**Product**
A three-pole draw-out air circuit breaker with its cradle, for the main or generator feeder of a low-voltage switchboard.

**Who needs it and why**
Switchboard builders, whose customers must test, isolate or exchange the breaker without touching the busbars. 2,000 a year.

**Ratings**
- 3200 A, 690 V, 50 Hz; 12 kV impulse
- 85 kA for 1 s (187 kA peak), 65 kA for 3 s

**Operation**
- Three positions: connected; test (controls live, power parted); isolated, with the fixed power contacts covered by themselves
- It must not move between positions while closed
- Ready to close within 10 s on 110 V AC, each control circuit fused at 4 A
- Without supply: ready by hand in 15 strokes at most, under 100 N
- Rides through control-voltage dips of 0.4 s
- At least eight changeover signal contacts; wiring with M4 ring lugs

**Size and mass**
- 700 mm clear width, also while it is being released
- 550 mm high; 560 mm deep when connected, terminals included
- 120 kg complete
- The body comes forward at least 240 mm, still supported, for lifting out

**Must fit**
- Busbars to DIN 43673, bar end 100: four 13.5 mm holes, 50 mm across and 40 mm along
- Poles 130 mm apart; terminal centres 130 and 275 mm above the floor
- Four M12 floor screws, 370 x 170 mm; busbar holes 155 and 195 mm behind the rear pair

**Environment and safety**
- Indoor switchboard; the front stands in the door and keeps out a 2.5 mm probe (IP3X)
- Body frame earthed from isolated to connected
- Padlocks against closing and against moving

---

**What 187 kA does to the layout**

Three load cases govern. Continuous current sets the copper. The short circuit sets the structure: I estimate 12.5 kN pushing the body out of the cradle from one pole's current loop, and 17 kN along the link that props a pole's contacts. The 12 kV impulse asks for 14 mm in air.

**Where the mechanism can stand**

The busbars fix three poles at 130 mm, and the cradle becomes 460 mm wide. A mechanism beside the poles adds about 240 mm. With the clamps swung out, which takes 600 mm, that makes 840 mm against 700. Beneath the poles, its 250 mm high walls would bring 462 mm to over 700 against 550. So it stands in front.

The closing springs then stand upright. They are 39 mm across and 130 mm long as fitted; laid front to back they would add 91 mm to a depth of 509 mm, and break the 560 mm limit.

**Copper: enough, but no more**

Terminals are 100 x 30 mm at the busbars, 1.1 A/mm². Where the clusters grip, the bars are 20 mm thick and at least 64 mm wide, about 2.5 A/mm². Bars 50 mm thick would run cooler, but the twelve bars weigh about 30 kg, and another 20 kg would take 107 kg past the 120 kg limit.

The narrowest section is the braids: thirty of 30 mm² a pole, 3200 / 900 = 3.6 A/mm². At 65 kA they carry 72 A/mm², which heats them roughly 90 K in 3 s, reckoned from cold. After hours at 3200 A they start hotter; their end temperature is to be worked out once the temperature rise is measured.

**Contacts that press harder in a fault**

One solid moving contact would take all the repulsion at one or two spots. Ten fingers a pole share it. Each finger's tip is 39 mm above its pivot and its braids leave 50 mm below, so the current loop presses the tip on. The spring gives 11.2 N/mm x 7 mm x 34/39 = 68 N at each tip.

Main tips are silver-nickel. Two fingers also carry tungsten-copper arcing tips with more follow-through, so these part last. The open main gap is 33 mm. The arc climbs into 13 steel splitters, and its gas leaves upward through a slotted, ribbed cap.

**Stored energy, because a hand must be able to charge it**

Closing takes an estimated 13 J in 30 ms, or 430 W of mechanical power. A direct magnet could draw that from the 110 V circuit for so short a time, but not without supply, so it loses. Two springs store 2 x 0.41 kN x 29 mm = 24 J instead.

The motor's 6000 rpm is geared down 21.9 to 1. An eccentric feeds 4.6 ratchet teeth a second, so 32 teeth take 7 s. The handle feeds three teeth a stroke: 11 strokes.

The springs throw a toggle past centre. A hook holds its foot, and a half-moon shaft on needle bearings releases the hook. Cams, drive levers and pawls are 42CrMo4, hardened. Two bought oil dampers end the opening stroke.

**Moving the body, and holding it**

Sprung clusters of 16 fingers grip each terminal. Six of them drag with about 96 x 35 N x 0.2 = 0.7 kN; with the lead-in I allow 1.2 kN. That is too much for a push, so an M12 x 1.75 screw moves the body: 18 turns to test, 34 to isolated, 59.5 mm in all.

The screw must not hold the short circuit. Its bronze thrust block leans on about 58 mm² of the wall's fork, and 12.5 kN there would be 215 MPa, more than the bronze bears. Two M8 swing bolts hold the body instead: 9.7 kN / 36.6 mm² = 265 MPa in class 8.8. Steel bars on the cheeks take this load from the housing's rim. I estimate 310 MPa in bar and cheek, so both are of S355: 355 / 310 = 1.15. Cheeks of DC01, good for 280 at most, would yield locally. But this counts one pole's loop. In a three-phase fault the other two carry about half the peak and add up to 12.5 / 4 = 3.1 kN each: some 12 kN on the worse bolt, and 310 x 12 / 9.7 = 380 MPa in bar and cheek. The poles' effect on each other may lower that; it must be worked out before release, and bars and cheeks thickened if they stay above 355.

One notch in the screw's head takes a locking tooth after whole turns, and a notched lever lets the tooth fall only at the three positions. Lifting the tooth trips the breaker. A shutter falls over the fixed contacts. A sprung control plug follows its socket as far as test, and a copper blade stays in an earth jaw over the whole stroke.

From isolated, the rails carry the body 255 mm further. With 210 mm the clusters would still reach 36 mm behind the front of the clear cover, and the body could not be lifted straight up. Drawn out, its 60 kg or so hang about 195 mm before the front studs, 90 mm from the rear ones: 294 N x (195 + 90) / 90 = 0.93 kN on each front stud. At 11 mm from the side plate that makes 10 N m, or roughly 80 MPa round the spacer's flange, where DC01 bears at least 140. When connected, the rails' tails stand 36 mm out behind the side plates, with 38 mm of air to the terminals.

**Holding the pole shaft**

If the pole shaft hung on the mechanism's walls, their 4 mm plate and its screws would take the poles' thrust. The walls are slotted round the shaft. Two saddles on M8 bolts and two end bearings on M6 bolts carry the thrust through the housing to its rear.

**Processes for 2,000 a year**

The housings need deep pole pockets, barriers and arc resistance. They are compression moulded in SMC, with draft and rounded corners, and split across the contacts' pivots so that the carriers can be laid in. Cover and hood are injection moulded.

Frames are laser-cut and bent, which needs no tool of their own and allows many holes. The 78,000 splitters and 192,000 cluster fingers a year are stamped. Bars are sawn and milled; the mechanism's pins are turned.

Motor, switches, dampers, needle bearings, plug and socket, display and fasteners are bought.

**Controls and a closed front**

A delay board keeps the undervoltage coil fed for 0.5 s after the voltage fails. An auxiliary switch gives ten changeover contacts, wired to stepped M4 terminals. The charging handle lies in a well; a separate floor slides in behind it, to keep a probe from motor and gears.

**Order of assembly**

Contacts go into the rear housing, and the front half closes it. Sensors, clusters and chutes follow. The mechanism is built on its own, then bolted to the housing; cheeks, tray, trip unit, plug bridge and cover come after. In the cradle, pan, terminals, sides, hood and terminal beam come before shutter and rails. The body then rolls in under its keepers, and the wheel stops are screwed on behind it.

**Check against the brief**

*Size and mass.* Width: met, 502 mm clamped and 600 mm with the bolts swung out. Height: met, 495 mm over the clear cover's hooks. Depth: met, 509 mm from padlock eye to terminal ends. Mass: met, 107 kg. Draw-out: met, 59.5 + 255 = 314.5 mm against 240; the clusters then stand 9 mm before the clear cover, and the body lifts straight up. With the wheel stops off, it can also roll onto a lifter. Busbar and floor patterns: met, with 13.5 mm holes 50 mm across and 40 mm along, poles 130 mm apart, terminals 130 and 275 mm up, floor holes 370 x 170 mm, and busbar holes 395 - 240 = 155 and 435 - 240 = 195 mm behind the rear pair.

*Operation.* Three positions, cover over the fixed contacts, interlock, earthing and the padlock against racking: provided; to be tested as a sequence. Padlock against closing: missed in part; it shuts off both buttons, but a remote command still closes the breaker. Motor charging: met by calculation, 7 s of the 10 allowed. Fuse: met in running, with 1.8 A for the motor and 2 A for the closing pulse on 4 A fuses; the motor's starting current is to be tested. Hand charging: 11 strokes where 15 are allowed, met; the force, estimated at 45 N against 100, is to be tested. Ready without supply: missed, as the undervoltage release blocks closing until its voltage returns. Dips: 0.5 s by design, to be tested. Signal contacts: met, ten for eight. Ring lugs: met, M4 lugs 8 mm wide in ways of 12.2 - 2.2 = 10 mm.

*Ratings.* Temperature rise at 3200 A, both short-time currents and breaking: to be tested. Impulse: to be tested; at test position 16 mm of air remain between cluster and terminal. IP3X: to be tested with the probe.

*Weak spots.* Nothing stops an operator from closing the connected breaker with the swing bolts loose, and a short circuit can then drive the body out. The drive levers land on the cam shaft with the energy left over, at an estimated 630 MPa where its flats end. That recurs at every closing: the shaft's fatigue life is to be worked out before release, and the flats' ends rounded or the shaft thickened if it falls short. The chute cap should bear about 9 bar, which only a breaking test can show; if it cracks, its ribs must be deepened. Cost is not assessed.

**What to do next**

None of this is in the model that follows yet, and all of it holds up the release:

1. Give each swing bolt a feeler that holds the connected breaker tripped until the nut is tight, but leaves it free at test; the linkage is to be worked out.
2. Let the padlock against closing hold the OFF button pressed, so that the trip shaft blocks button and coil alike; the pusher, which must stay clear while the flap is shut without a padlock, is to be worked out.
3. Fit a shunt release instead of the undervoltage release: the breaker then closes without supply, but no longer opens when its voltage fails. Its magnet must push where this one lets go; magnet, delay box and wiring are to be worked out again.

design.py (build123d, millimetres) builds the pieces and their assembly, and ends with product, the parts list, where each made piece names the folder of its shop programs. Its other words: bodies: what moves as one, the first standing still; joins: how the copies of a body hold; joints: a tree, each at 0 in the pose drawn; stops: copies that meet at the end of a range; loops: pins that close a linkage; couples: gears, screws, belts and cables; followers: pushed along until they touch; springs: their two ends; cables: drawn only; order: each copy with the way it comes from, and how far; show: about six seconds of the product at work; stands: false if it is held, hung or bolted down; mounted: what a wall, door or bench holds; yearly: how many are made in a year; spec: the ratings, loads, sizes and flows of such a product; drives: what moves each axis; tools: tool points with their payload; harnesses: wires and cables with their ends, holds and runs, cut to length. Part 1 of 9:

FILE: design.py
"""Three-pole draw-out air circuit breaker, 3200 A, in its cradle: connected, open and discharged.

Points of the mechanism are (y, z); its angles run from +y (the rear) toward +z.
"""
import math

from build123d import *


def polar(centre, radius, angle):
    return (centre[0] + radius * math.cos(math.radians(angle)), centre[1] + radius * math.sin(math.radians(angle)))


def heading(start, end):
    return math.degrees(math.atan2(end[1] - start[1], end[0] - start[0]))


def swing(point, pivot, angle):
    return polar(pivot, math.dist(point, pivot), heading(pivot, point) + angle)


def elbow(start, first, end, second, hand):
    """The pin between two links that reach from start to end: left of that line (hand 1) or right of it (-1)."""
    span = math.dist(start, end)
    opening = math.degrees(math.acos((first**2 + span**2 - second**2) / (2 * first * span)))
    return polar(start, first, heading(start, end) + hand * opening)


def about(middle, half):
    return (middle - half, middle + half)


def both(half):
    return (-half, half)


def grown(span, by):
    return (span[0] - by, span[1] + by)


RIGHT, LEFT, REAR, FRONT, UP, DOWN = (1, 0, 0), (-1, 0, 0), (0, 1, 0), (0, -1, 0), (0, 0, 1), (0, 0, -1)
SIDES = (-1, 1)
ORIGIN = (0, 0)

# Fits and standard parts
RUN = 0.05  # off a shaft that runs in a reamed hole
TIGHT = 0.03  # on a shaft that is pressed into one, or off the reamer for a stock pin
FLOAT = 0.2  # between neighbours on a shaft
DRAFT = 1
SMC_DRAFT = 0.6
SHUT_OFF = 5  # the lean of a notch's flanks, along which the mould's halves close on each other
CORNER_R, SMC_R, ROOT_R = 1, 1.5, 0.5  # in the inside corners of mouldings; at the roots of their thin ribs
CLEAR = {3: 3.4, 4: 4.5, 5: 5.5, 6: 6.6, 8: 9}
PILOT = {2.9: 2.3, 4.2: 3.3}  # for tapping screws
PAN_HEAD = {3: (5.6, 2.4), 4: (8, 3.1), 5: (9.5, 3.7), 2.9: (5.5, 2.4), 4.2: (8, 3.5)}
CAP_HEAD = {5: (8.5, 4), 6: (10, 5), 8: (13, 6)}  # across, key
HEXAGON = {3: (5.5, 2, 2.4), 4: (7, 2.8, 3.2), 5: (8, 3.5, 4.7), 6: (10, 4, 5.2), 8: (13, 5.3, 6.8)}  # across flats, head, nut
LOCK_NUT = {3: 4, 5: 6.2, 6: 7, 8: 9.2}  # height with the nylon ring
WELD_NUT, WELD_NUT_COLLAR = (11, 5), 7.9  # DIN 929 M6: across flats, height
E_CLIP = {2.3: (6, 0.6, 0.8), 4: (9, 0.7, 0.9), 6: (12, 0.7, 0.9), 8: (16, 1, 1.1), 10: (20, 1.2, 1.5)}  # DIN 6799: outside, thick, groove width
WASHER_T, LARGE_WASHER = 1.6, (8.4, 24, 2)  # ISO 7089 M6 and M8; ISO 7093 M8
BUSH_WALL, BUSH_FLANGE = 1, 1.5
PIN_END = 1.5  # beyond a clip's groove
INSERT_D, INSERT_LONG = 8, 9
SLOT_WIDE, SLOT_DEEP = 1.5, 1.2
RELIEF = 1.1  # behind a short thread
EYE_D, NECK_WIDE, NECK_DEEP = 2.5, 3.2, 1.2  # for a spring's hook

# Main circuit
POLE_PITCH = 130
POLES = (-POLE_PITCH, 0, POLE_PITCH)
LOWER_ROW, UPPER_ROW = ROWS = (130, 275)
BAR_T = 30
TERMINAL_WIDE, NOSE_WIDE, NOSE_LEAD = 100, 64, 3
BLADE_T, BLADE_LONG, TAIL_Y = 20, 20, 250.5  # where the clusters grip terminal and conductor
NOSE_Y, TERMINAL_END = 285, 455
TERMINAL_SCREW_X = 41
BUSBAR_HOLE = 13.5
BUSBAR_HOLES = [(s * 25, TERMINAL_END - back) for s in SIDES for back in (20, 60)]  # DIN 43673 bar end 100

# Cradle
CRADLE_HALF, CRADLE_HIGH, CRADLE_BACK = 230, 462, 352
SIDE_T, SHEET_T = 3, 2.5
INNER = CRADLE_HALF - SIDE_T
FLANGE_HALF = 215
PAN_TOP, PAN_FRONT = 20, 20
FOOT_X, FOOT_YS, FOOT_ACCESS = 185, (70, 240), 20  # holding-down screws ISO 4762 M12
FLOOR_BARRIER, FLOOR_SCREWS = (both(203), (105, 278)), [(s * 179, y) for s in SIDES for y in (113, 268)]
REJECTION_X, REJECTION_SCREWS, KEY_SCREWS = (96, 162), [(x, 52) for x in (110, 144)], [(y, 78) for y in (84, 97)]
BASE_FRONT, BASE_FLOOR, BASE_BACK = 283, 339, 347
BASE_BOLTS = [(s * 36, z) for s in SIDES for z in (40, 398)]
PAN_SEAM = [(y, 33) for y in (50, 170, 300)]
TOP_SEAM = [(y, 438) for y in (270, 304)]
BEAM_SEAM = [(y, 404) for y in (56, 68)]
SUPPORT_SEAM = [(y, 382) for y in (130, 230)]
SEAMS = TOP_SEAM + BEAM_SEAM + SUPPORT_SEAM
TOP_Z = 430
WINDOW_PITCH, WINDOW_HALF, WINDOW_Y = 134, 56, (296, 336)
WINDOWS = (-WINDOW_PITCH, 0, WINDOW_PITCH)
TOP_SCREWS = [(-197, 286), (63, 274), (197, 286)]
EARTH_BOLTS = [(-67, 305), (-67, 325)]
BARRIER_T, BARRIER_DROP = 2, 10
BARRIER_TOP = TOP_Z - SHEET_T - BARRIER_DROP
PANEL_CLIPS = [(s * x, 417) for s in SIDES for x in (111, 157)]
CROSS_BAR, CROSS_BAR_SIDE = (215.3, 455), 8

# Arc hood and undervoltage delay box
HOOD_Z, HOOD_T, HOOD_SEAM = 400, 3, 172
DECK_Z, PAD_Z, BAND_Z = HOOD_Z + HOOD_T, 420, 460
HOOD_FRONT, BAND_Y = 100, (219, 247)
TERRACE_Y, TERRACE_Z, COVE_R, HOOD_RIB_X = 168, 411, 30, 203
HOOD_WINDOW_X, HOOD_WINDOW_Y = (155, 186), (108, 155)
LAMINATE_T = 3
SUPPORT_TOP = HOOD_Z - LAMINATE_T
HOOD_SCREWS = [(s * 106, 198) for s in SIDES]
HOOD_END_SCREWS = [(212, 120), (212, 146)]
BOX_X, BOX_Y, BOX_T = (-101, 23), (112, 180), 1
BOX_SCREWS = [(-82, 202), (4, 202)]
BOX_EARTH, BEAM_EARTH = (13, 430), (40, 86)

# Control terminals and their cover
BEAM_TOP, BEAM_Y = 420, (22, 92)
BEAM_UNDER = BEAM_TOP - SHEET_T
BLOCKS = (-38, 152)
WAY_PITCH, WAY_COUNT, BLOCK_HALF, BLOCK_BACK = 12.2, 10, 63, 86
WAYS = [(k - (WAY_COUNT - 1) / 2) * WAY_PITCH for k in range(WAY_COUNT)]
TIERS = [(21, 432), (46, 440), (71, 448)]  # each screw's y, and the height of its step
TAG_T, TAG_TAIL, TAG_WIDE, TAG_DROP, TAG_EYE = 2, 8, 5, 9, (1.8, 6.8)
BLOCK_WALL, BARB_ROOM = 2, 0.3  # a seated terminal's barbs are so far past their collar
BLOCK_SCREWS = [(s * 4 * WAY_PITCH, 39.5) for s in SIDES]
LUG_T, LUG_ROOT, LUG_WAY, LUG_BARREL = 0.8, (0, 7, 2), (0, 0.6, 0.8), 13
BLUE_LUGS = [(0, 0, 1), (0, 2, 2), (0, 3, 0), (0, 6, 0), (0, 7, 1), (0, 8, 2), (0, 9, 0), (1, 0, 0), (1, 1, 1)]  # block, way, tier
YELLOW_LUGS = [(0, 1, 0), (0, 1, 2), (1, 2, 0), (1, 2, 2), (1, 4, 0), (1, 4, 2), (1, 5, 0), (1, 6, 1)]
BLUE_WIRE, YELLOW_WIRE = (2.5, 3.66), (4, 4.2)  # the switchboard's wires, by their lugs: mm2 and across
WIRE_D, MARKER_LONG, MARKERS = YELLOW_WIRE[1], 19, [(1, 82, 481.5), (2, 102, 475.3), (3, 106, 471)]
LOOM, LOOM_Z = [(-46, 130), (15, 140), (90, 153), (188, 149), (302, 140)], 476  # its middle
TIE_T, FOLD_ANGLES = 1, (0, 36)  # the first wire is folded back, and lies twice on the loom's rear
SHORT_TIE, MIDDLE_TIE, LONG_TIE = 10.6, 15.2, 19.6  # their bores
LOOM_TIES = {SHORT_TIE: (-24, -3), MIDDLE_TIE: (42, 60, 80, 134), LONG_TIE: (158, 174, 194, 243, 294)}
FOLD_END, WRAPPED = 102, LOOM_TIES[LONG_TIE][2:4]  # a spiral wrap goes on from each of these ties to the next
LOOM_JOINED = {-24: 5, 42: 9, 134: 11, 158: 13, 174: 15, 194: 17}  # so many wires have joined at these ties
WIRE_SLOT = (both(59), (70, 82), 3)  # in the beam, under each block
GUARD_Y, GUARD_Z, GUARD_T = (-5, 117), (424, 490), 3  # the clear cover
GUARD_SCREW = (217, 450)
POST_SCREWS, COVER_HOOK = [(84, 452), (106, 452)], (101, 110, 116)
BLANKING_PLUGS = [(66, 448), (80, 383)]
# Fixings for accessories that this cradle has not been given: slots on the right, holes on the left
OPTION_SLOTS, OPTION_SLOT_LONG, OPTION_HOLES, OPTION_D = [(22, 341), (42, 318), (62, 318)], 28, [(12, 363), (12, 325), (58, 347)], CLEAR[5]

# Rails, wheels, swing bolts and shutter
RAIL_X, RAIL_T, RAIL_TOP, RAIL_TRAVEL = 215, 5, 100, 255  # drawn out, the clusters are 9 clear of the clear cover's front
RAIL_STUDS, RAIL_STUD_D, RAIL_PILOT = [(30, 72), (120, 72)], 12, 9  # pilots in reamed holes keep the clusters within 0.6 of their height
LATCH_PIVOT, LATCH_GRIP, LATCH_SWING, LEVER_T = (7, 66), (-3, 84), 20, 3
RACK_PITCH, RACK_TURNS, TEST_TURNS = 1.75, 34, 18
STROKE, TEST_STROKE = RACK_TURNS * RACK_PITCH, TEST_TURNS * RACK_PITCH
WHEEL_D, WHEEL_FLANGE, STOP_TOP, STOP_SCREWS = 24, 29, 116, [(8, z) for z in (78, 90)]
WHEEL_BORE, WHEEL_X, WHEEL_WIDTHS = 12, RAIL_X - 3, (2.5, 7, 1.5)  # inner flange, tread, outer flange
LIFTING_HOLES = [(54, 161), (243, 138)]  # for four slings, before and behind the breaker's centre of mass
WHEELS = [(y, RAIL_TOP + WHEEL_D / 2) for y in (85, 205)]
# The swing bolts hold the breaker in against a short circuit: a pole's loop pushes with 12.5 kN at 187 kA peak, 65 above them.
# That is 9.7 kN at most in one bolt and 5.2 kN on one wheel; the upper clusters give about 2 of the 6 that they are on the blades
SWING_X, SWING_Y, SWING_Z, SWING_PIN_D, SWING_SLOT = 237, 66, 138, 8, 8.4
CLEVIS_Y, CLEVIS_SECTION, CLEVIS_GAP, CLEVIS_ROOT = (57, 132), (15, 25), 10, 80
CLEVIS_X = (CRADLE_HALF, CRADLE_HALF + CLEVIS_SECTION[0])
CLEVIS_SCREWS = [(y, SWING_Z) for y in (92, 108, 124)]
KEEPER_Y, KEEPER_Z, KEEPER_T, KEEPER_GAP = (66, 274), (RAIL_TOP + WHEEL_D + 0.5, 145), 6, 6
KEEPER_SCREWS, KEEPER_HEEL = [(155, 135), (243, 110), (265, 110)], (233, RAIL_TOP + 1.5)  # clear of the shutter lever
KEEPER_HOLES = CLEVIS_SCREWS + KEEPER_SCREWS
THUMB_FLUTES = [polar(ORIGIN, 10.6, angle) for angle in range(0, 360, 30)]
SHUTTER_Y, SHUTTER_LIFT = BASE_FRONT - LAMINATE_T - 0.3, (UPPER_ROW - LOWER_ROW) / 2
SHUTTER_GUIDE_X, SHUTTER_GUIDE_ZS = 56, (185, 295)
SHUTTER_PIVOT, SHUTTER_STUD, SHUTTER_TIP = (140, 174), (220, 151), (281, 210)

# Pole housings
BODY_HALF, BODY_Z = 194, (55, 380)
BODY_FRONT, SPLIT_Y, BODY_BACK = 110, 174, 228
BROW_Y, RECESS_Y = 104, 124
BROW_FIELDS, BROW_FIELD_Z = [(-174, -148), (112, 174)], (362, 372)
POCKET_HALF, POCKET_Y = 50, (116, 218)
POCKET_STEP_Z, POCKET_FLARE = 184, (4, 1.5)  # the bevel of a pocket's mouth at the split: wide and deep
RIM_X, HAND_HOLD_Z, HAND_HOLD_DEEP = 187, (284, 316), 36
BODY_BOLTS = [(s * x, z) for s in SIDES for x, z in ((RIM_X, 109), (RIM_X, 361), (POLE_PITCH / 2, 335))]
CHEEK_T, CHEEK_FRONT, CHEEK_TOP, CHEEK_REACH = 3, 27, 163, 247
CHEEK_OUT = BODY_HALF + CHEEK_T
CHEEK_BAR_T, CHEEK_BAR_OUT, CHEEK_BAR_END, CHEEK_BAR_ARM = 15, 213.5, 212, 52
CHEEK_BAR_Z = about(SWING_Z, CHEEK_BAR_T / 2)
CLAW_X, CLAW_Y = (171.5, 179.6), (94, 120)
CHEEK_SCREWS = [(y, z) for y in (150, 205) for z in (75, 155)]
WALL_FEET = [(s * 61, z) for s in SIDES for z in (66, 252)]
TRAY_FEET = [(-113, 66), (101, 66)]
BEARING_FEET = [(s * RIM_X, z) for s in SIDES for z in (172, 262)]
THROUGH_BOLTS = BODY_BOLTS + BEARING_FEET
BRIDGE_FEET = [(-137, 367), (97, 367)]
COVER_FEET = [(s * 134, z) for s in SIDES for z in (90, 336)]
SPARE_INSERTS = [(s * RIM_X, z) for s in SIDES for z in (86, 336)]
FACE_INSERTS = WALL_FEET + TRAY_FEET + SPARE_INSERTS
BROW_INSERTS = BRIDGE_FEET + COVER_FEET

# Contacts, given as they stand when closed
CONDUCTOR_Y, CONDUCTOR_HEAD, CONDUCTOR_WIDE, CONDUCTOR_SCREW_X = (200, 268), 96, 66, 41
TIP_T, TIP_HIGH = 3, 16
CONTACT_Y = CONDUCTOR_Y[0] - TIP_T
ARC_TIP_Z, RUNNER_Y = 304, CONDUCTOR_Y[0] + 0.5  # closed, the long fingers rock onto their main tips and lift their arcing tips off
FINGER_T, FINGER_PITCH, FINGER_COUNT = 8, 8.2, 10
FINGERS = [(k - (FINGER_COUNT - 1) / 2) * FINGER_PITCH for k in range(FINGER_COUNT)]
TIP_X = FINGER_COUNT * FINGER_PITCH / 4  # two fixed tips to a pole
ARC_FINGERS = FINGERS[4:6]
MAIN_FINGERS = FINGERS[:4] + FINGERS[6:]
CARRIER_PIVOT, CARRIER_PIN, FINGER_PIVOT = (SPLIT_Y, 150), (152, 228), (185, 236)
CARRIER_HALF, CARRIER_WALL, CARRIER_TOP, CARRIER_LUG, TRUNNION_D = 49, (161, 171), 280, 14, 14
# A finger's tip is 39 above its pivot, and its foot with the braids 50 below, so the current loop presses the tip on:
# at 187 kA peak that outweighs the 130 N with which the constriction lifts it
FINGER_FRONT, FINGER_FOOT, FINGER_PIN_D, FINGER_BOSS, BRAID_YS = 177, 186, 8, 12, (183, 191.5, 200)
WIPE_ANGLE, ARC_WIPE_ANGLE = 5.1, 8  # 3.5 at the main tips, 9 at the arcing tips
FINGER_SPRING = ((164, 270), (180, 270))
SENSOR_Y, SENSOR_SCREW_Z, SENSOR_WALL = (236, 250), 42, 1.5
SENSOR_DEEP = SENSOR_Y[1] - SENSOR_Y[0]
# A sensor's rings: how far their inside and outside stand off the conductor, and their height over the case's underside
SENSOR_CASE, SENSOR_FORMER, SENSOR_CORE = (0.5, 19), ((3, 8), (2, 10)), ((11.5, 15.5), (2.3, 6.8))
SENSOR_LEAD_X, SENSOR_LEAD_HIGH = 25, 9.9
# Turns, wire and amperes: 125 mV at 3200 A from the air-cored one; the other's core saturates, and gives the trip board 65 mA at 24 V
MEASURING_WINDING, SUPPLY_WINDING = (520, 0.3, 0.001), (150, 0.5, 0.4)
CLUSTER_Y, CLUSTER_PITCH, CLUSTER_COUNT = 276.5, 8.1, 8
CLUSTER_FINGERS = [(k - (CLUSTER_COUNT - 1) / 2) * CLUSTER_PITCH for k in range(CLUSTER_COUNT)]
CLUSTER_PIN_Z, CLUSTER_BACK, CLUSTER_PLATE_T, CLUSTER_PLATE_X = 18.5, 25, 2, CONDUCTOR_WIDE / 2 + 0.1
DOME_Y, DOME_R = 17.5, 6.5
CLUSTER_PIVOT, CLUSTER_BUSH = (-DOME_Y, 0), (6, 8, 4)  # a cage rocks between its front domes, and so follows a blade that is 2 high or low
LEAF_T, LEAF_SET, LEAF_TAB, CLUSTER_HALF = 1, 0.6, both(5), 34  # 70 N on each finger
LEAF_PINS = [(y, s * (CLUSTER_BACK - LEAF_SET + LEAF_T + 3)) for s in SIDES for y in both(17)]
LEAF_PIN, CLUSTER_PIN, RIVET_HEAD = (6, 4.5), (4, 3), 1.2  # body and spigots; height of a spun head
CLUSTER_ROOM = CLUSTER_HALF + 1.5
SPLITTER_T, SPLITTER_PITCH, SPLITTER_COUNT, SPLITTER_HALF, SPLITTER_TAB = 2, 6.5, 13, 43, (330, 354)
SPLITTERS = [126 + k * SPLITTER_PITCH for k in range(SPLITTER_COUNT)]
CHUTE_TABS, CHUTE_CAP_T, CHUTE_FRAME_T = ((130, 150), (182, 202)), 8, 1.5
CHUTE_T, BAFFLE_T, CHUTE_FOOT, CHUTE_SCREW_YS = 2.5, 4, 308, (110, 223)
# The arc lifts a chute with 760 N a bar: its ribbed cap bears about 9 bar, its six screws over 20
FRAME_SCREWS, CAP_SCREWS = [(8, y) for y in CHUTE_SCREW_YS], [(s * 42, y) for s in SIDES for y in CHUTE_SCREW_YS]
CHUTE_CAP_HALF, CAP_RIB_X, CAP_RIB_DEEP = 56, (45.8, 48.6), 14
CHUTE_PEG, CHUTE_PEG_X, CHUTE_PEG_Z = (3, 16), 39, 3.5
ROUTED_R, FINE_ROUTED_R = 1.6, 0.8  # corner reliefs in the laminates
TAB_BITE = 0.05  # of each edge of a chute's tab into its slot
CHUTE_MID, SPLITTER_Z, FRONT_RUNNER_Y, RUNNER_HALF = 166, (316, 364), 120, 9
BAFFLE_ZS, BAFFLE_TABS = (366, 374), (about(-32, 6), about(12, 6))  # 2600 mm2 stay open for the gas
CRANK_RECESS, CRANK_RECESS_Y, LINK_SLOT = (both(21), (204, 248)), 117.2, (both(5), (211, 245))  # 200 mm2 stay open round a link
TONGUES, TONGUE_ZS, TONGUE_HIGH = [(s * POLE_PITCH / 2 + x, 0) for s in SIDES for x in both(10.5)], ((60, 138), (162, 376)), 5
BOLT_SLEEVE_LONG = 36

# Pole shaft and toggle
POLE_SHAFT, POLE_SHAFT_D, POLE_SHAFT_HALF, POLE_SWING = (85, 208), 32, 198, 55
STAY, STAY_END = (92, 261), 203
# A pole link's 17 kN go back to the rear housing through bolts on both sides of the pole: 6.2 kN in a saddle's M8, 5.4 kN in an end bearing's M6
SADDLE_X, SADDLE_T, SADDLE_R, SADDLE_BOLT_OFF, SADDLE_THREAD = POLE_PITCH / 2, 15, 23.5, 23, 13
SADDLE_BOLTS = [(s * SADDLE_X, z) for s in SIDES for z in about(POLE_SHAFT[1], SADDLE_BOLT_OFF)]
SHAFT_PLAY = 0.3
CRANK_PIN = polar(POLE_SHAFT, 27, 80)  # closed, 14 degrees short of dead centre: the springs open it with twice its friction
TOGGLE_PIN = polar(POLE_SHAFT, 36, 210)
POLE_LINK = math.dist(swing(CRANK_PIN, POLE_SHAFT, -POLE_SWING), CARRIER_PIN)
CARRIER_PIN_OPEN = elbow(CARRIER_PIVOT, math.dist(CARRIER_PIVOT, CARRIER_PIN), CRANK_PIN, POLE_LINK, -1)
CARRIER_SWING = heading(CARRIER_PIVOT, CARRIER_PIN_OPEN) - heading(CARRIER_PIVOT, CARRIER_PIN)
PLATE_T, LINK_T, CRANK_NOSE = 5, 4, 7
LINK_X = PLATE_T / 2 + FLOAT
LINK_OUT = LINK_X + LINK_T + FLOAT
POLE_LINK_T = 8  # it props 17 kN in a short circuit
CRANK_X = POLE_LINK_T / 2 + FLOAT
CRANK_OUT = CRANK_X + LINK_T + FLOAT
CAM_SHAFT = (88, 114)
HOOK_FALL, LOWER_LINK, UPPER_LINK = 32, 46, 45.5
HOOK_PIN_LATCHED = polar(CAM_SHAFT, 58, 160)
HOOK_PIN = swing(HOOK_PIN_LATCHED, CAM_SHAFT, HOOK_FALL)
HOOK_TAIL = polar(CAM_SHAFT, 26.5, -HOOK_FALL / 2)
KNEE = elbow(HOOK_PIN, LOWER_LINK, TOGGLE_PIN, UPPER_LINK, -1)
KNEE_RESET = elbow(HOOK_PIN_LATCHED, LOWER_LINK, TOGGLE_PIN, UPPER_LINK, -1)
KNEE_CLOSED = elbow(HOOK_PIN_LATCHED, LOWER_LINK, swing(TOGGLE_PIN, POLE_SHAFT, -POLE_SWING), UPPER_LINK, 1)  # 2.6 past centre
KNEE_ROLLER_D = 14
SWITCH_PIN = polar(POLE_SHAFT, 34, 235)
END_SCREWS = [polar(POLE_SHAFT, 9, a) for a in (55, 235)]
END_DOWELS, END_DOWEL = [polar(POLE_SHAFT, 9, a) for a in (145, 325)], (6, 12)
# An end lever slips over one dowel with a hole, and over the other with a slot that points at the first: both carry the torque
END_DOWEL_SEAT, END_SLOT_PILOT = 6.03, 5
END_SLOT = [polar(END_DOWELS[1], off, heading(*END_DOWELS)) for off in both(0.3)]
# Two oil dampers take the 8 J of the opening stroke in its last 16 degrees, with about 0.5 kN each, and give nothing back
STRIKE, STRIKE_R = polar(POLE_SHAFT, 37, 297), 8
DAMPER_X, DAMPER_Z, DAMPER_D, DAMPER_PITCH, DAMPER_LONG, DAMPER_STROKE = 202.5, 173, 12, 1, 52, 10
DAMPER_BUTTON, DAMPER_ROD, DAMPER_NUT, DAMPER_POST_Y = (10, 6), (3.2, 24), (14, 4), (122, 134)
DAMPER_Y = STRIKE[0] + STRIKE_R + DAMPER_BUTTON[1]

# Closing springs, cams and latches
WALL_X, WALL_T, WALL_FRONT = 43, 4, -22
WALL_OUT = WALL_X + WALL_T
ANCHOR, LOW_PILLAR, OPENING_SPRING_X = (34, 278), (90, 46), 14.3
PILLARS = [ANCHOR, LOW_PILLAR, (79, 277)]
SPRING_X, SPRING_Y, SPRING_D = 22.5, -5, 39
SEAT_Z, SEAT_Y, SEAT_TENON = (215, 225), (WALL_FRONT, 14), (-15, 5)
SEAT_ROOM = 0.7  # under the tenons, for plate as rolled; the springs hold the seat up against the walls
DRIVE_PIVOT, DRIVE_PIVOT_D, DRIVE_SWING, DRIVE_X, DRIVE_T = (52, 76), 20, 30, 10, 6
CAP_ROLLER, CAP_ROLLER_D = polar(DRIVE_PIVOT, 58, 180 + DRIVE_SWING / 2), 24
CAM_ROLLER, CAM_ROLLER_D = polar(DRIVE_PIVOT, 34, 18), 22
CAP_Z, CAP_T = CAP_ROLLER[1] + CAP_ROLLER_D / 2, 8
CAP_TRAVEL = 2 * (DRIVE_PIVOT[1] - CAP_ROLLER[1])
GUIDE_ROD, GUIDE_FLANGE, CAGING_HOLE = 155, 2, 3
CAM_X, CAM_T, CAM_SEAT, CAM_FLATS, CAM_JOURNAL, RATCHET_FLATS = 20, 8, 24, 20, 16, 12
CAM_BUSH, CAM_SEAT_HALF = (20, 26, 8), WALL_X - BUSH_FLANGE - FLOAT  # the shaft steps down only at its bushes, where it is hardly bent
OVERTRAVEL = 1.5  # the rollers stay so far clear of the cams when the closing stroke ends
CAM_LOW = math.dist(CAM_SHAFT, CAM_ROLLER) - CAM_ROLLER_D / 2 - OVERTRAVEL
CAM_HIGH = math.dist(CAM_SHAFT, swing(CAM_ROLLER, DRIVE_PIVOT, -DRIVE_SWING)) - CAM_ROLLER_D / 2
FEED, CHARGE = 320, 322  # the cams' turn from discharged: as far as the pawls feed them, and on to the latch
PAWL_PIVOT, TRIP_PAWL_EYE, TRIP_SHAFT = (23, 160), (9, 232), (23, 240)
STOP_ORBIT, STOP_ROLLER_D, LATCH_BITE = 23, 12, 2
CAM_NEEDLES, STOP_NEEDLES, TRIP_NEEDLES = (12, 16, 10), (5, 9, 9), (8, 12, 8)  # drawn cups HN 1210, HK 0509 and HK 0808
STOP_ANGLE = heading(CAM_SHAFT, PAWL_PIVOT) + math.degrees(math.acos(STOP_ORBIT / math.dist(CAM_SHAFT, PAWL_PIVOT)))
STOP_PIN = polar(CAM_SHAFT, STOP_ORBIT, STOP_ANGLE + CHARGE)
TRIP_PAWL_SWING, TRIP_SWING, CLOSE_SWING = 8, 12.5, 7
HALF_MOON_WIDE, PAWL_SLEEVE_D = 7, 14
LATCH_X, LATCH_ARM_Z = 28.5, 187.3
BUTTON_SHAFT, BUTTON_SWING, BUTTON_XS = (-14, 258), 14, (-14.5, 33.5)
BUTTON_FACE, BUTTON_WEB, BUTTON_HUB = -34, (3, 6), (-5, 6)
BUTTON_EYE = polar(BUTTON_SHAFT, 8, 90)
BUTTON_HUBS = [(x + BUTTON_HUB[0], x + BUTTON_HUB[1]) for x in BUTTON_XS]
FLAG_SHAFT, FLAG_R = (8, 280), 40
CONTACT_FLAG_HUB, SPRING_FLAG_HUB = (-14, -3.5), (21, 32)
FLAG_WIRE, FLAG_COIL_R, FLAG_COIL_X, FLAG_COIL_PITCH, FLAG_PRELOAD = 0.9, 3.6, 8, 1.1, 40
FLAG_LEGS, FLAG_TAIL, FLAG_BEND = ((237.2, 35), (159.3, 16)), 11, 1.5  # the fixed and the moving leg: heading and length
FLAG_COIL_TURN = 5 * 360 - 180 + FLAG_LEGS[0][0] - FLAG_LEGS[1][0]

# Release magnets
COIL_OFF, COIL_LONG, COIL_FRAME_T, COIL_STROKE = 12.5, 40, 2, 6
CORE_D, CORE_LONG, CORE_BORE, CORE_POCKET, PLUNGER_LONG, BOBBIN_D = 8, 12, 5.8, 9, 27, 11
TRIGGER_CORE_D, TRIGGER_CORE_LONG, TRIGGER_BORE, TRIGGER_POCKET, TRIGGER_PLUNGER_LONG, TRIGGER_BOBBIN_D, MAGNET_T = 12, 18, 8.3, 15, 21, 14, 1.5
# Turns, wire, steady amperes and ohms; a pulse of 4100 ampere-turns draws the plunger in with 12 N at first
WINDING, UNDERVOLTAGE_WINDING = (2000, 0.2, 0.15, 53), (900, 0.3, 0.33, 10.5)
TRIGGER_WINDING = (1600, 0.18, 0.12, 58)
UNDERVOLTAGE_COIL = (COIL_OFF - WALL_X, 47, 310)
TRIGGER_COIL = (-WALL_OUT - COIL_OFF, 47, 285)
CLOSING_COIL = (WALL_X - COIL_OFF, 60, 232)
COIL_SCREW_OFF, WINDING_D = 7, 19.6
# The three rods: heights of the tip, of the clip's groove or the nut, and of the top
ROD_D, ROD_GROOVE, ROD_SEAT, TRIGGER_THREAD = 3, 2.3, 3.03, 7
UNDERVOLTAGE_ROD = (TRIP_SHAFT[1] + 1.5, UNDERVOLTAGE_COIL[2] + COIL_LONG, 353.5)
TRIGGER_ROD = (UNDERVOLTAGE_ROD[0] + COIL_STROKE, TRIGGER_COIL[2] + COIL_LONG + COIL_STROKE, 337)
CLOSING_ROD = (LATCH_ARM_Z + 3.7, CLOSING_COIL[2] - E_CLIP[ROD_GROOVE][1], 268)
RELEASE_PLATE_Y, RELEASE_PLATE_SCREWS = 26, [(54, z) for z in (339, 346)]
RESET_PIVOT, RESET_PIN = (68, 262), (TRIGGER_COIL[1] + 3.6, 265)

# Charging: 6000 rpm / 21.9 gives 4.6 teeth a second, so 7 s; or 11 strokes of 3 teeth, with 45 N at the grip
MOTOR, MOTOR_HALF, MOTOR_END, MOTOR_STACK = (44, 320), 32, 96, (37, 67)
MOTOR_SCREWS = [(MOTOR[0] + s * 22, MOTOR[1] + s * 22) for s in SIDES]
MODULE, SHIFT, BACKLASH = 1, 0.3, 0.08
MOTOR_TEETH, FIRST_TEETH, PINION_TEETH, SECOND_TEETH, HELIX = 11, 51, 14, 66, 20  # the first pair is helical
LAY_ANGLE, ECCENTRIC_ANGLE = -35, -118
LAY_SHAFT = polar(MOTOR, MODULE * (MOTOR_TEETH + FIRST_TEETH) / 2 / math.cos(math.radians(HELIX)), LAY_ANGLE)
ECCENTRIC_SHAFT = polar(LAY_SHAFT, MODULE * (PINION_TEETH + SECOND_TEETH) / 2, ECCENTRIC_ANGLE)
THROW, ECCENTRIC_D = 4.6, 25
ECCENTRIC = polar(ECCENTRIC_SHAFT, THROW, -90)
GEAR_PLATE_T, OUTER_PLATE_X = 3, 113
FIRST_WHEEL_X, SECOND_WHEEL_X = (107, 112), (100, 106)
GEAR_PILLARS = [(34, 226), (80, 237), (95, 272)]
RATCHET_TEETH, RATCHET_TIP, RATCHET_ROOT = 36, 33, 29.5
MOTOR_RATCHET_X, HAND_RATCHET_X, RATCHET_T = 76.5, 82.5, 6
MOTOR_PAWL_X, HAND_PAWL_X, ROCKER_X = MOTOR_RATCHET_X, HAND_RATCHET_X + 1, MOTOR_RATCHET_X - FLOAT - RATCHET_T
HOLDING_PAWL_X, ROCKER_ARM = HAND_RATCHET_X - RATCHET_T / 2, 42
ROD_PIN, MOTOR_PAWL_PIN = [polar(CAM_SHAFT, ROCKER_ARM, angle) for angle in (180, 270)]  # the rocker swings 12.6 degrees
MOTOR_PAWL_TOOTH, MOTOR_PAWL_EYE = 240, polar(MOTOR_PAWL_PIN, 14, 270)
PAWL_NOSE, PAWL_LAG = RATCHET_ROOT + 1, 1.3  # a feeding pawl drops in so many degrees behind its tooth
CAM_SHAFT_FLATS = [((-CAM_SEAT_HALF, -CAM_X), CAM_FLATS), ((CAM_X, CAM_SEAT_HALF), CAM_FLATS), ((MOTOR_RATCHET_X, HAND_RATCHET_X + RATCHET_T), RATCHET_FLATS)]
HANDLE_PIVOT, HANDLE_SWING, HANDLE_X = (-5, 170), 47, 90.5
HANDLE_PIN, HANDLE_STUD_D = polar(HANDLE_PIVOT, 29, 250), 22
LINK_PIN, HAND_PAWL_PIN = [polar(CAM_SHAFT, ROCKER_ARM, angle) for angle in (125, 100)]  # the hand rocker swings 32 degrees
HAND_PAWL_TOOTH, HAND_ROCKER_X = 70, HAND_RATCHET_X + RATCHET_T + FLOAT
HAND_PAWL_EYE, HAND_ROCKER_EYE, HAND_LINK_EYE = polar(CAM_SHAFT, 38, 81), polar(CAM_SHAFT, 11.5, 52), (30, 143.3)
HANDLE_STOP_R, HANDLE_STOP_ANGLE, HANDLE_STOP_D = 28, 60, 14
HANDLE_STOP = polar(HANDLE_PIVOT, HANDLE_STOP_R, HANDLE_STOP_ANGLE)
CHARGING_PLATE_X, CHARGING_PLATE_SCREWS = 59, [(24, 138), (60, 104)]
HANDLE_EYE, HOLDING_EYE = (22, 158), (33, 80)
HANDLE_POST, PAWL_POST = WALL_POSTS = [(12, 88), (40, 61)]
LIMIT_PLUNGER, LIMIT_SCREWS = (-25, -4, 256), [(y, 269) for y in (15, 23)]  # the left guide rod stops the motor
LIMIT_TOP = 276
LIMIT_SETTING = 1.5  # up or down: set to open 1 mm before full lift; the rotor runs on and takes the cams over their top
GRIP_SCREWS = [(-22, 215), (-22, 268)]  # above the lever the fingers hook into the grip

# Anti-pumping
PUMP_RELAY, PUMP_RELAY_SCREWS = ((-WALL_X, -23), (42, 76), (150, 174)), [(y, 162) for y in (47, 71)]
LATCH_SWITCH, LATCH_SWITCH_SCREWS = ((27, WALL_X), (48, 68), (158, 172)), [(y, 162) for y in (53, 63)]
LATCH_PLUNGER, LATCH_PLUNGER_STROKE = (LATCH_X + PLATE_T / 2, 60, 169.2), 5.5

# Ready to close: two catches fall over a pin in the closing latch, one unless the contacts are open, the other unless the trip shaft is set
CATCH_PIN_AT, CATCH_PIN, CATCH_GAP = (63, 183.5), (4, 16), 0.4
CLOSED_CATCH_PIVOT, CLOSED_CATCH_SWING, CATCH_WASHER = polar(CATCH_PIN_AT, 22, 120), 12, (5.3, 10, 1)
CLOSED_CATCH_X = WALL_X - CATCH_WASHER[2] - FLOAT - LEVER_T
SHAFT_PEG_X, SHAFT_PEG_REACH, SHAFT_PEG_ANGLE = 40, 23.5, 140
TRIPPED_CATCH_X, TRIPPED_CATCH_T, TRIPPED_CATCH_SWING = LATCH_X + PLATE_T + 0.3, 2, 6
LIFT_PIN, LIFT_ARM = (3, 6), 16
LIFT_PIN_AT = swing((TRIP_SHAFT[0] + LIFT_ARM, TRIP_SHAFT[1] + LIFT_PIN[0]), TRIP_SHAFT, TRIP_SWING - TRIPPED_CATCH_SWING)
CATCH_KEEPER_X, CATCH_LIFTER_X = grown((TRIPPED_CATCH_X, TRIPPED_CATCH_X + TRIPPED_CATCH_T), 1.5 + FLOAT)

# Racking gear
TRAY_X, TRAY_Z, TRAY_FRONT = (-100, 88), 23, -19
TRAY_TOP = TRAY_Z + SHEET_T
RACK_X, RACK_Z, RACK_D = 63, 38, 12
RACK_SQUARE, RACK_SOCKET, RACK_SQUARE_LONG, RACK_THREAD = 10, 10.1, 10.8, 75
RACK_START, RACK_JOURNAL, RACK_PILOT_D, RACK_PILOT = -11, 12.7, 9.8, 18  # half-inch bar; its play lets the pilot find the nut from 3 off
HEAD_D, HEAD_LONG, HEAD_NOSE, RACK_COLLAR, RACK_PIN = 21, 16, (18, 7), (19, 10), (4, 18)
LOCK_NOTCH, LOCK_FLOOR, LOCK_TOOTH, LOCK_TOP = 6, 7.7, 5.2, 57
BLOCK_WIDE = about(RACK_X, 18)
THRUST_Y, THRUST_HIGH, THRUST_BORE, THRUST_SCREWS = (0, 16), 21, 13, [(RACK_X + s * 11.5, 8) for s in SIDES]
NUT_Y, NUT_FUNNEL, NUT_SCREWS = (120, 145), 14, [(RACK_X + s * 12, 132.5) for s in SIDES]
RACK_LONG = NUT_Y[0] + 1 + STROKE + RACK_PILOT - RACK_START
RACK_PIN_YS = grown(THRUST_Y, FLOAT + RACK_COLLAR[1] / 2)
POSITION_X, POSITION_PIVOT, POSITION_SWING = 82.3, (60, 44), 5
POSITION_PIN, POSITION_PIN_D, POSITION_PIN_X = (128, 45), 5, (71, 87)
LOCK_TAIL = (85, 45)
PADLOCK_X, PADLOCK_Z, PADLOCK_TRAVEL = -72, (31.7, 51), 8
PADLOCK_SCREW, PADLOCK_REST, PADLOCK_SPRING, PADLOCK_SHOULDER = (-57, 26), (13, -6), (-55, PADLOCK_Z[0] + LEVER_T / 2), 0.5
LOCK_PIVOT, LOCK_KNOB, LOCK_SWING = (40, 46), (22, 40), 9
LOCK_SPRING = (LOCK_KNOB[0], -9.5)
INTERLOCK_X, INTERLOCK_LIFT, INTERLOCK_POSTS = 64.5, 4.5, [(-9, 120), (-9, 204)]
EARTH_BLADE_T, EARTH_BLADE_END, BLADE_SCREWS, BLADE_FOOT_SCREWS = 4, 190, [(y, 60) for y in (66, 80)], [(-65, y) for y in (70, 86)]
EARTH_X, EARTH_T, EARTH_JAW, EARTH_BASE, EARTH_CROWN = -WALL_OUT - EARTH_BLADE_T / 2, 2, 10, (173, 213), 118
EARTH_SCREWS, EARTH_SET = [(EARTH_X, y) for y in grown(EARTH_BASE, -10)], 1.6  # degrees that each leaf is bent further than it sits
POINTER_PIVOT, POINTER_STUD, POINTER_SWING = (-15, 30), (42, 40), 45
POINTER_POSTS = [swing((35, 40), POINTER_PIVOT, POINTER_SWING), (-22, 98)]
POINTER_WINDOW = ((-39, 9), (35, 43))
POINTER_REACH, POINTER_MARKS = 42, (0, 28, POINTER_SWING)  # CONNECTED, TEST, ISOLATED
DIAL_R, DIAL_Z, DIAL_T, DIAL_SLOT = 49, 37, 4, 3
PANEL_SCREWS = [(-90, 42), (78, 42)]
PANEL_FRONT, PANEL_STEP = -26, TRAY_FRONT - 2.5
TRIP_PIN_XS = (BUTTON_XS[0] + sum(BUTTON_WEB) / 2, UNDERVOLTAGE_COIL[0], TRIGGER_COIL[0], INTERLOCK_X + LEVER_T / 2, CATCH_LIFTER_X)

# Front: control plug, trip unit, counter and cover
BRIDGE_X, BRIDGE_Z, BRIDGE_FRONT = (-124, 84), (383, 412), 5
PLUG_PINS, PLUG_SPIGOT_D = [(-103, 399), (46, 399)], 20
PLUG_X, PLUG_Z, PLUG_Y, PLUG_SPARE = BLOCKS[0], 404, 28, 1
PLUG_SCREWS = [(PLUG_X + s * 50, PLUG_Z) for s in SIDES]
SOCKET_BACK, SOCKET_SCREWS, CONTACT_PITCH = 60, [(PLUG_X + s * 54, 51) for s in SIDES], 7.5

CONTACTS = [(k - (WAY_COUNT - 1) / 2) * CONTACT_PITCH for k in range(WAY_COUNT)]
STRIKER_SCREWS = [(26, 390), (40, 390)]
RELAY_X, RELAY_Y, RELAY_Z = (-120, -48), (-32, 10), (112, 318)
RELAY_MID = sum(RELAY_X) / 2
RELAY_SCREWS = [(RELAY_MID + s * 25, RELAY_Z[1] + 4) for s in SIDES]
CLAMP_SCREWS, CLAMP_FRONT_SCREW = [(x, RELAY_Z[0] - 9) for x in (-76, -61)], (RELAY_MID + 2, RELAY_Z[0] + 6)
RELAY_FEET = [(28, 130), (28, 200)]
DISPLAY_Z, KEY_Z, LAMP_X, TEST_SOCKET_Z, BRACKET_T = 231, 185, -27, 163, 2
SIDE_KEYS, CROSS_KEYS = [(s * 16, 0) for s in SIDES], [(-5, 0), (0, 5), (5, 0), (0, -5)]
TEST_WINDOW, PROGRAM_WINDOW = (-20, 5), (8, 20)
RELAY_WALL, KEYPAD_T, KEY_SWITCH_HIGH, LIGHT_PIPE = 2, 1.5, 2.1, (2.5, 11)
KEY_PEGS, KEYPAD_LEGS = [(s * 11, s * 7) for s in SIDES], [(s * 19, z) for s in SIDES for z in both(7)]
COUNTER_SHAFT, COUNTER_EYE, COUNTER_SPRING_X = (-6, 337), (-22, 339), -25
COUNTER_SCREWS, COUNTER_WINDOW = [(RELAY_MID + s * 12, 355) for s in SIDES], (about(RELAY_MID, 14), (332, 339))
SUPPLY_CORE, SUPPLY_STACK = (-96, 348), (22, 40)  # the trip unit's transformer, laminations EI 48
SUPPLY_SCREWS = [(SUPPLY_CORE[0] + s * 20, SUPPLY_CORE[1] + s * 16) for s in SIDES]
SUPPLY_TAGS = (about(SUPPLY_CORE[0], 16), (25, 39), (368, 376))
SHIELD_Y, SHIELD_T, SHIELD_SCREWS = -27, 1.5, [(-12, 72), (-12, 92)]
COVER_HALF, COVER_WING, COVER_Y, COVER_Z, COVER_T, COVER_FACE_T = 124, 165, (-41, -2), (59, 410), 2.5, 3
RIM, RIM_HIGH, COVER_EYE_Z = ((-38, 58), (218, 298)), 5, (230, 250)
FLAP_HINGE, FLAP_BEAD, FLAP_T, FLAP_PIN, FLAP_SWING = (COVER_Y[0] - 2.5, 292), 4.4, 2, (2, 8), 110
FLAP_SEAT = FLAP_PIN[0] - 0.02
SCOOP_X, SCOOP_Y, SCOOP_Z = 64, -14, (268, 324.5)
WELL_X, WELL_Z, WELL_STEP, WELL_GAP = (HANDLE_X - 4.5, 120.5), (146, SCOOP_Z[1] + 2), 195, 1.5
WELL_SCREWS, WELL_HUB_ZS = [(133, z) for z in (180, 300)], (154, 184, 211)  # heights that clear the hand link, the stud and the lever
WELL_NOTCH_YS = (-18, -26.5, -31)  # so far the well's walls are cut away for the stud, the hand link and the lever
SWITCH_ROD, SWITCH_FOOT_Z, SWITCH_UNDER = (209, 62), 192.5, 397
SWITCH_STROKE, SWITCH_BOSS = 23, 383  # it changes over in the first 2, where the main contacts are more than half open
ROD_TOP, ROD_FOOT, ROD_BEND, ROD_EYE_Y, ROD_EYE_D = SWITCH_BOSS - SWITCH_STROKE, 52, 7.5, BEAM_Y[0] + SHEET_T / 2, 1.6
SWITCH_X, SWITCH_SCREWS = (110, 216), [(120, 48), (184, 48)]
ROD_GUIDE_Z, ROD_GUIDE_Y, ROD_GUIDE_SCREWS = 290, about(SWITCH_ROD[1], 18), [(y, 276) for y in about(SWITCH_ROD[1], 10)]
CROSS_PIN, CROSS_PIN_Z = (2, 20), 257
ROD_SOCKET = 8  # the depth of the socket in the switch's plunger, cross-drilled half way
BEAM_LIP_Z, ROD_SPRING_EYE = 399, (SWITCH_ROD[0], 402.5)

# Boards and wiring; places on the trip board are (x from the case's middle, z)
BOARD_T, BOARD_R, BOARD_HOLE = 1.6, 2, 3.2
TRIP_BOARD, TRIP_BOARD_Y = ((-32, 32), (134, 297)), -19
TRIP_BOARD_SCREWS = [(s * 27, z) for s in SIDES for z in (173, 270)]
SENSOR_SOCKETS, TRIGGER_SOCKET, DISPLAY_SOCKET = [(x, 279) for x in (-15, 0, 15)], (10, 290), (0, 208)
SUPPLY_SOCKET, ALARM_SOCKET = (-1, 143), (-15, 143)  # JST XH and VH
RELAY_WINDOW = ((-111, -61), (266, 304), 3)  # the sensors and the trigger are plugged in through it
DELAY_BUSHING, BUSHING_D, BUSHING_BORE, BUSHING_ENDS = (-26, 438), 16, 5, (-4, 5)
DELAY_BOARD, DELAY_BOARD_Z = ((-53, 19), (118, 176)), 413
TRANSFORMER, TRANSFORMER_HIGH = (-77, 147), 28
DELAY_SCREWS = [(x, TRANSFORMER[1] + s * 24) for x in (-48, 14, TRANSFORMER[0]) for s in SIDES]
DELAY_BOARD_SCREWS, TRANSFORMER_SCREWS = DELAY_SCREWS[:4], DELAY_SCREWS[4:]
DELAY_IN, DELAY_OUT = (-46, 158), (-3, 126)
SENSOR_LEAD_D = 4.5
LINER_T, LINER_LIP = 0.8, 1.4  # edge strip, wherever wires pass through sheet
# The contacts of plug and socket, and the tabs of the auxiliary switch, stand in the order of the terminals: a column for each way, a row for each step
CONTACT_ROWS, CAVITY, PLUG_SKIRT_Y = (405.6, 402.4, 399.2), (2.8, 5), 25.5
PLUG_WINDOW = (about(PLUG_X, 38), (396.8, 407.9), 2)
SWITCH_TAB_Y, SWITCH_ROWS, TAB = 54, (410.5, 405.5, 400.5), (2.8, 0.5, 7)
# The pins of the limit switch, the anti-pump relay and the latch switch
LIMIT_TABS = {"11": (-38, 22), "12": (-38, 16), "21": (-30, 22), "22": (-30, 16)}
PUMP_TABS = {"A1": (-38, 61), "A2": (-30, 61), "1": (-38, 53), "2": (-30, 53)}
LATCH_TABS = {"11": (32, 165), "12": (38, 165)}
# What holds the wires
TIE_SLOT, MOUNT_SIDE, MOUNT_HIGH, MOUNT_FOOT, MOUNT_REACH = (5, 3), 7, 5, 2, 8
CARRIER_TIES, CARRIER_TIE_Z, CARRIER_APRON = (-40, -12, 14), 382, ((-50, 22), 377)
HARNESS_BAR_Y, HARNESS_BAR_Z, HARNESS_BAR_APRON, HARNESS_BAR_SCREWS = 98.5, (357, 380), ((-42, 0), 320), [(y, 367) for y in (77, 89)]
BAR_TIES, BAR_TIE_Z, DROP_TIES, DROP_TIE_Z, DROP_PLUG_Z = (30, 8, -14), 373, (-10, -32), 354, 326
BAR_EARTH, WALL_EARTH = (-96, 370), (98, 280)
TRUNK_X, TRUNK_D, TRUNK_ENTRY, TRUNK_TIE_Z = -124.5, 6.6, (-92, 5), 104  # six leads down the trip unit's left side
TRUNK_Y, TRUNK_SCREWS = RELAY_Y[1] + BRACKET_T + TIE_T + TRUNK_D / 2, [(-113, z) for z in (130, 250)]
MOTOR_SLEEVE, SLEEVE_X, SLEEVE_TIES, SUPPRESSOR_X = (19, 359), (6, 62), (24, 45), (18, 60)
CONNECTOR_X, CONNECTOR_TIE_X, CONNECTOR_Z = -13, -27, 367  # the motor's
# Screwed tie mounts: the piece that each stands on, the way that its face looks, the place of its bridge, and the way from there to its screw
MOUNTS = {
    "limit": ("Left wall", RIGHT, (-WALL_X, 61, 297), FRONT),
    "post": ("Left wall", RIGHT, (-WALL_X, 89, 280), DOWN),
    "pump": ("Left wall", RIGHT, (-WALL_X, 60, 222), UP),
    "over shaft": ("Right wall", LEFT, (WALL_X, 106, 230), FRONT),
    "under shaft": ("Right wall", LEFT, (WALL_X, 106, 186), FRONT),
    "tray": ("Tray", RIGHT, (TRAY_X[0] + SHEET_T, 84, 47), REAR),
    "trunk": ("Relay bracket", REAR, (-61, RELAY_Y[1] + BRACKET_T, 340), UP),
    "low sensor": ("Relay bracket", REAR, (RELAY_MID, RELAY_Y[1] + BRACKET_T, 150), UP),
    "high sensor": ("Relay bracket", REAR, (RELAY_MID, RELAY_Y[1] + BRACKET_T, 222), DOWN),
    "beam": ("Terminal beam", DOWN, (-45, 88, BEAM_UNDER), LEFT),
    "pole 1": ("Rear housing", REAR, (POLES[0] + SENSOR_LEAD_X, BODY_BACK, 67.5), DOWN),
    "pole 2": ("Rear housing", REAR, (-46, BODY_BACK, 72), LEFT),
    "pole 3": ("Rear housing", REAR, (84, BODY_BACK, 72), LEFT),
}


# Sketches


def outline(*corners, r=0):
    """A polygon with its corners rounded by r; a corner (u, v, radius) has a radius of its own."""
    if sum(a[0] * b[1] - a[1] * b[0] for a, b in zip(corners, corners[1:] + corners[:1])) < 0:
        corners = corners[::-1]
    turns = []
    for before, corner, after in zip(corners[-1:] + corners[:-1], corners, corners[1:] + corners[:1]):
        radius = corner[2] if len(corner) > 2 else r
        arrive, leave = heading(before, corner), heading(corner, after)
        half = ((leave - arrive + 180) % 360 - 180) / 2
        back = radius * abs(math.tan(math.radians(half)))
        crown = polar(corner, radius / math.cos(math.radians(half)) - radius, arrive + half + math.copysign(90, half))
        turns.append([polar(corner, -back, arrive), crown, polar(corner, back, leave)] if back > 0.05 else [corner[:2]])
    edges = [Edge.make_line(first[-1], second[0]) for first, second in zip(turns, turns[1:] + turns[:1]) if math.dist(first[-1], second[0]) > 1e-6]
    with BuildSketch() as sketch:
        make_face(edges + [Edge.make_three_point_arc(*turn) for turn in turns if len(turn) == 3])
    return sketch.sketch


def strip(t, *path):
    """The corners of a bent strip that lies to the left of a path; its bends have an inner radius of twice its thickness."""
    ways = [heading(a, b) for a, b in zip(path, path[1:])]
    near, far = [], []
    for corner, arrive, leave in zip(path, ways[:1] + ways, ways + ways[-1:]):
        half = ((leave - arrive + 180) % 360 - 180) / 2
        radii = (0, 0) if not half else (3 * t, 2 * t) if half > 0 else (2 * t, 3 * t)
        near.append((*corner, radii[0]))
        far.append((*polar(corner, t / math.cos(math.radians(half)), arrive + half + 90), radii[1]))
    return near + far[::-1]


def rect(u, v, r=0, at=(ORIGIN,)):
    """A rectangle between the spans u and v, repeated at each shift."""
    with BuildSketch() as sketch:
        with Locations(*[(sum(u) / 2 + du, sum(v) / 2 + dv) for du, dv in at]):
            if r:
                RectangleRounded(abs(u[1] - u[0]), abs(v[1] - v[0]), r)
            else:
                Rectangle(abs(u[1] - u[0]), abs(v[1] - v[0]))
    return sketch.sketch


def discs(d, *centres):
    with BuildSketch() as sketch:
        with Locations(*(centres or [ORIGIN])):
            Circle(d / 2)
    return sketch.sketch


def hexagon(flats):
    with BuildSketch() as sketch:
        RegularPolygon(flats / 2, 6, major_radius=False)
    return sketch.sketch


def flatted(d, flats):
    """A round with two flats."""
    with BuildSketch() as sketch:
        Circle(d / 2)
        Rectangle(d, flats, mode=Mode.INTERSECT)
    return sketch.sketch


def belt(*circles):
    """The outline that a belt takes, anticlockwise round (centre, radius) circles; a negative radius is a hollow."""
    pairs = list(zip(circles, circles[1:] + circles[:1]))
    normals = [heading(a, b) - math.degrees(math.acos((ra - rb) / math.dist(a, b))) for (a, ra), (b, rb) in pairs]
    with BuildSketch() as sketch:
        with BuildLine():
            for k, ((a, ra), (b, rb)) in enumerate(pairs):
                arrive, leave = normals[k - 1], normals[k]
                wrap = (leave - arrive) % 360 if ra > 0 else -((arrive - leave) % 360)
                ThreePointArc(polar(a, ra, arrive), polar(a, ra, arrive + wrap / 2), polar(a, ra, leave))
                Line(polar(a, ra, leave), polar(b, rb, leave))
        make_face()
    return sketch.sketch


def slot(start, end, wide):
    return belt((start, wide / 2), (end, wide / 2))


def arc_slot(centre, radius, start, sweep_angle, wide):
    with BuildSketch() as sketch:
        with BuildLine(mode=Mode.PRIVATE):
            path = CenterArc(centre, radius, start, sweep_angle)
        SlotArc(path, wide)
    return sketch.sketch


def arc_band(centre, inner, outer, start, end):
    with BuildSketch() as sketch:
        with BuildLine():
            for radius in (inner, outer):
                CenterArc(centre, radius, start, end - start)
            for angle in (start, end):
                Line(polar(centre, inner, angle), polar(centre, outer, angle))
        make_face()
    return sketch.sketch


def gear(teeth, shift, helix=0):
    """Involute teeth of 20 degrees, one of them on +x."""
    slant = math.cos(math.radians(helix))
    pitch, pressure = MODULE * teeth / 2 / slant, math.atan(math.tan(math.radians(20)) / slant)
    base, root, tip = pitch * math.cos(pressure), pitch + MODULE * (shift - 1.25), pitch + MODULE * (shift + 1)
    thick = MODULE * (math.pi / 2 / slant + 2 * shift * math.tan(pressure)) - BACKLASH

    def half_angle(radius):
        roll = math.acos(min(base / radius, 1))
        return math.degrees(thick / (2 * pitch) + math.tan(pressure) - pressure - math.tan(roll) + roll)

    foot = max(base, root)
    radii = (foot, (foot + tip) / 2, tip)
    with BuildSketch() as sketch:
        with BuildLine(mode=Mode.PRIVATE) as tooth:
            for s in SIDES:
                ThreePointArc(*[polar(ORIGIN, radius, s * half_angle(radius)) for radius in radii])
                if foot > root:
                    Line(polar(ORIGIN, root, s * half_angle(foot)), polar(ORIGIN, foot, s * half_angle(foot)))
            CenterArc(ORIGIN, tip, -half_angle(tip), 2 * half_angle(tip))
            CenterArc(ORIGIN, root, half_angle(foot), 360 / teeth - 2 * half_angle(foot))
        make_face([edge.rotate(Axis.Z, 360 * k / teeth) for k in range(teeth) for edge in tooth.edges()])
    return sketch.sketch


# Features of the part that is being built. A sketch across x is (y, z), across y (x, z), across z (x, y).


def across(axis, at):
    return {"x": Plane.YZ.offset(at), "y": Plane.XZ.offset(-at), "z": Plane.XY.offset(at)}[axis]
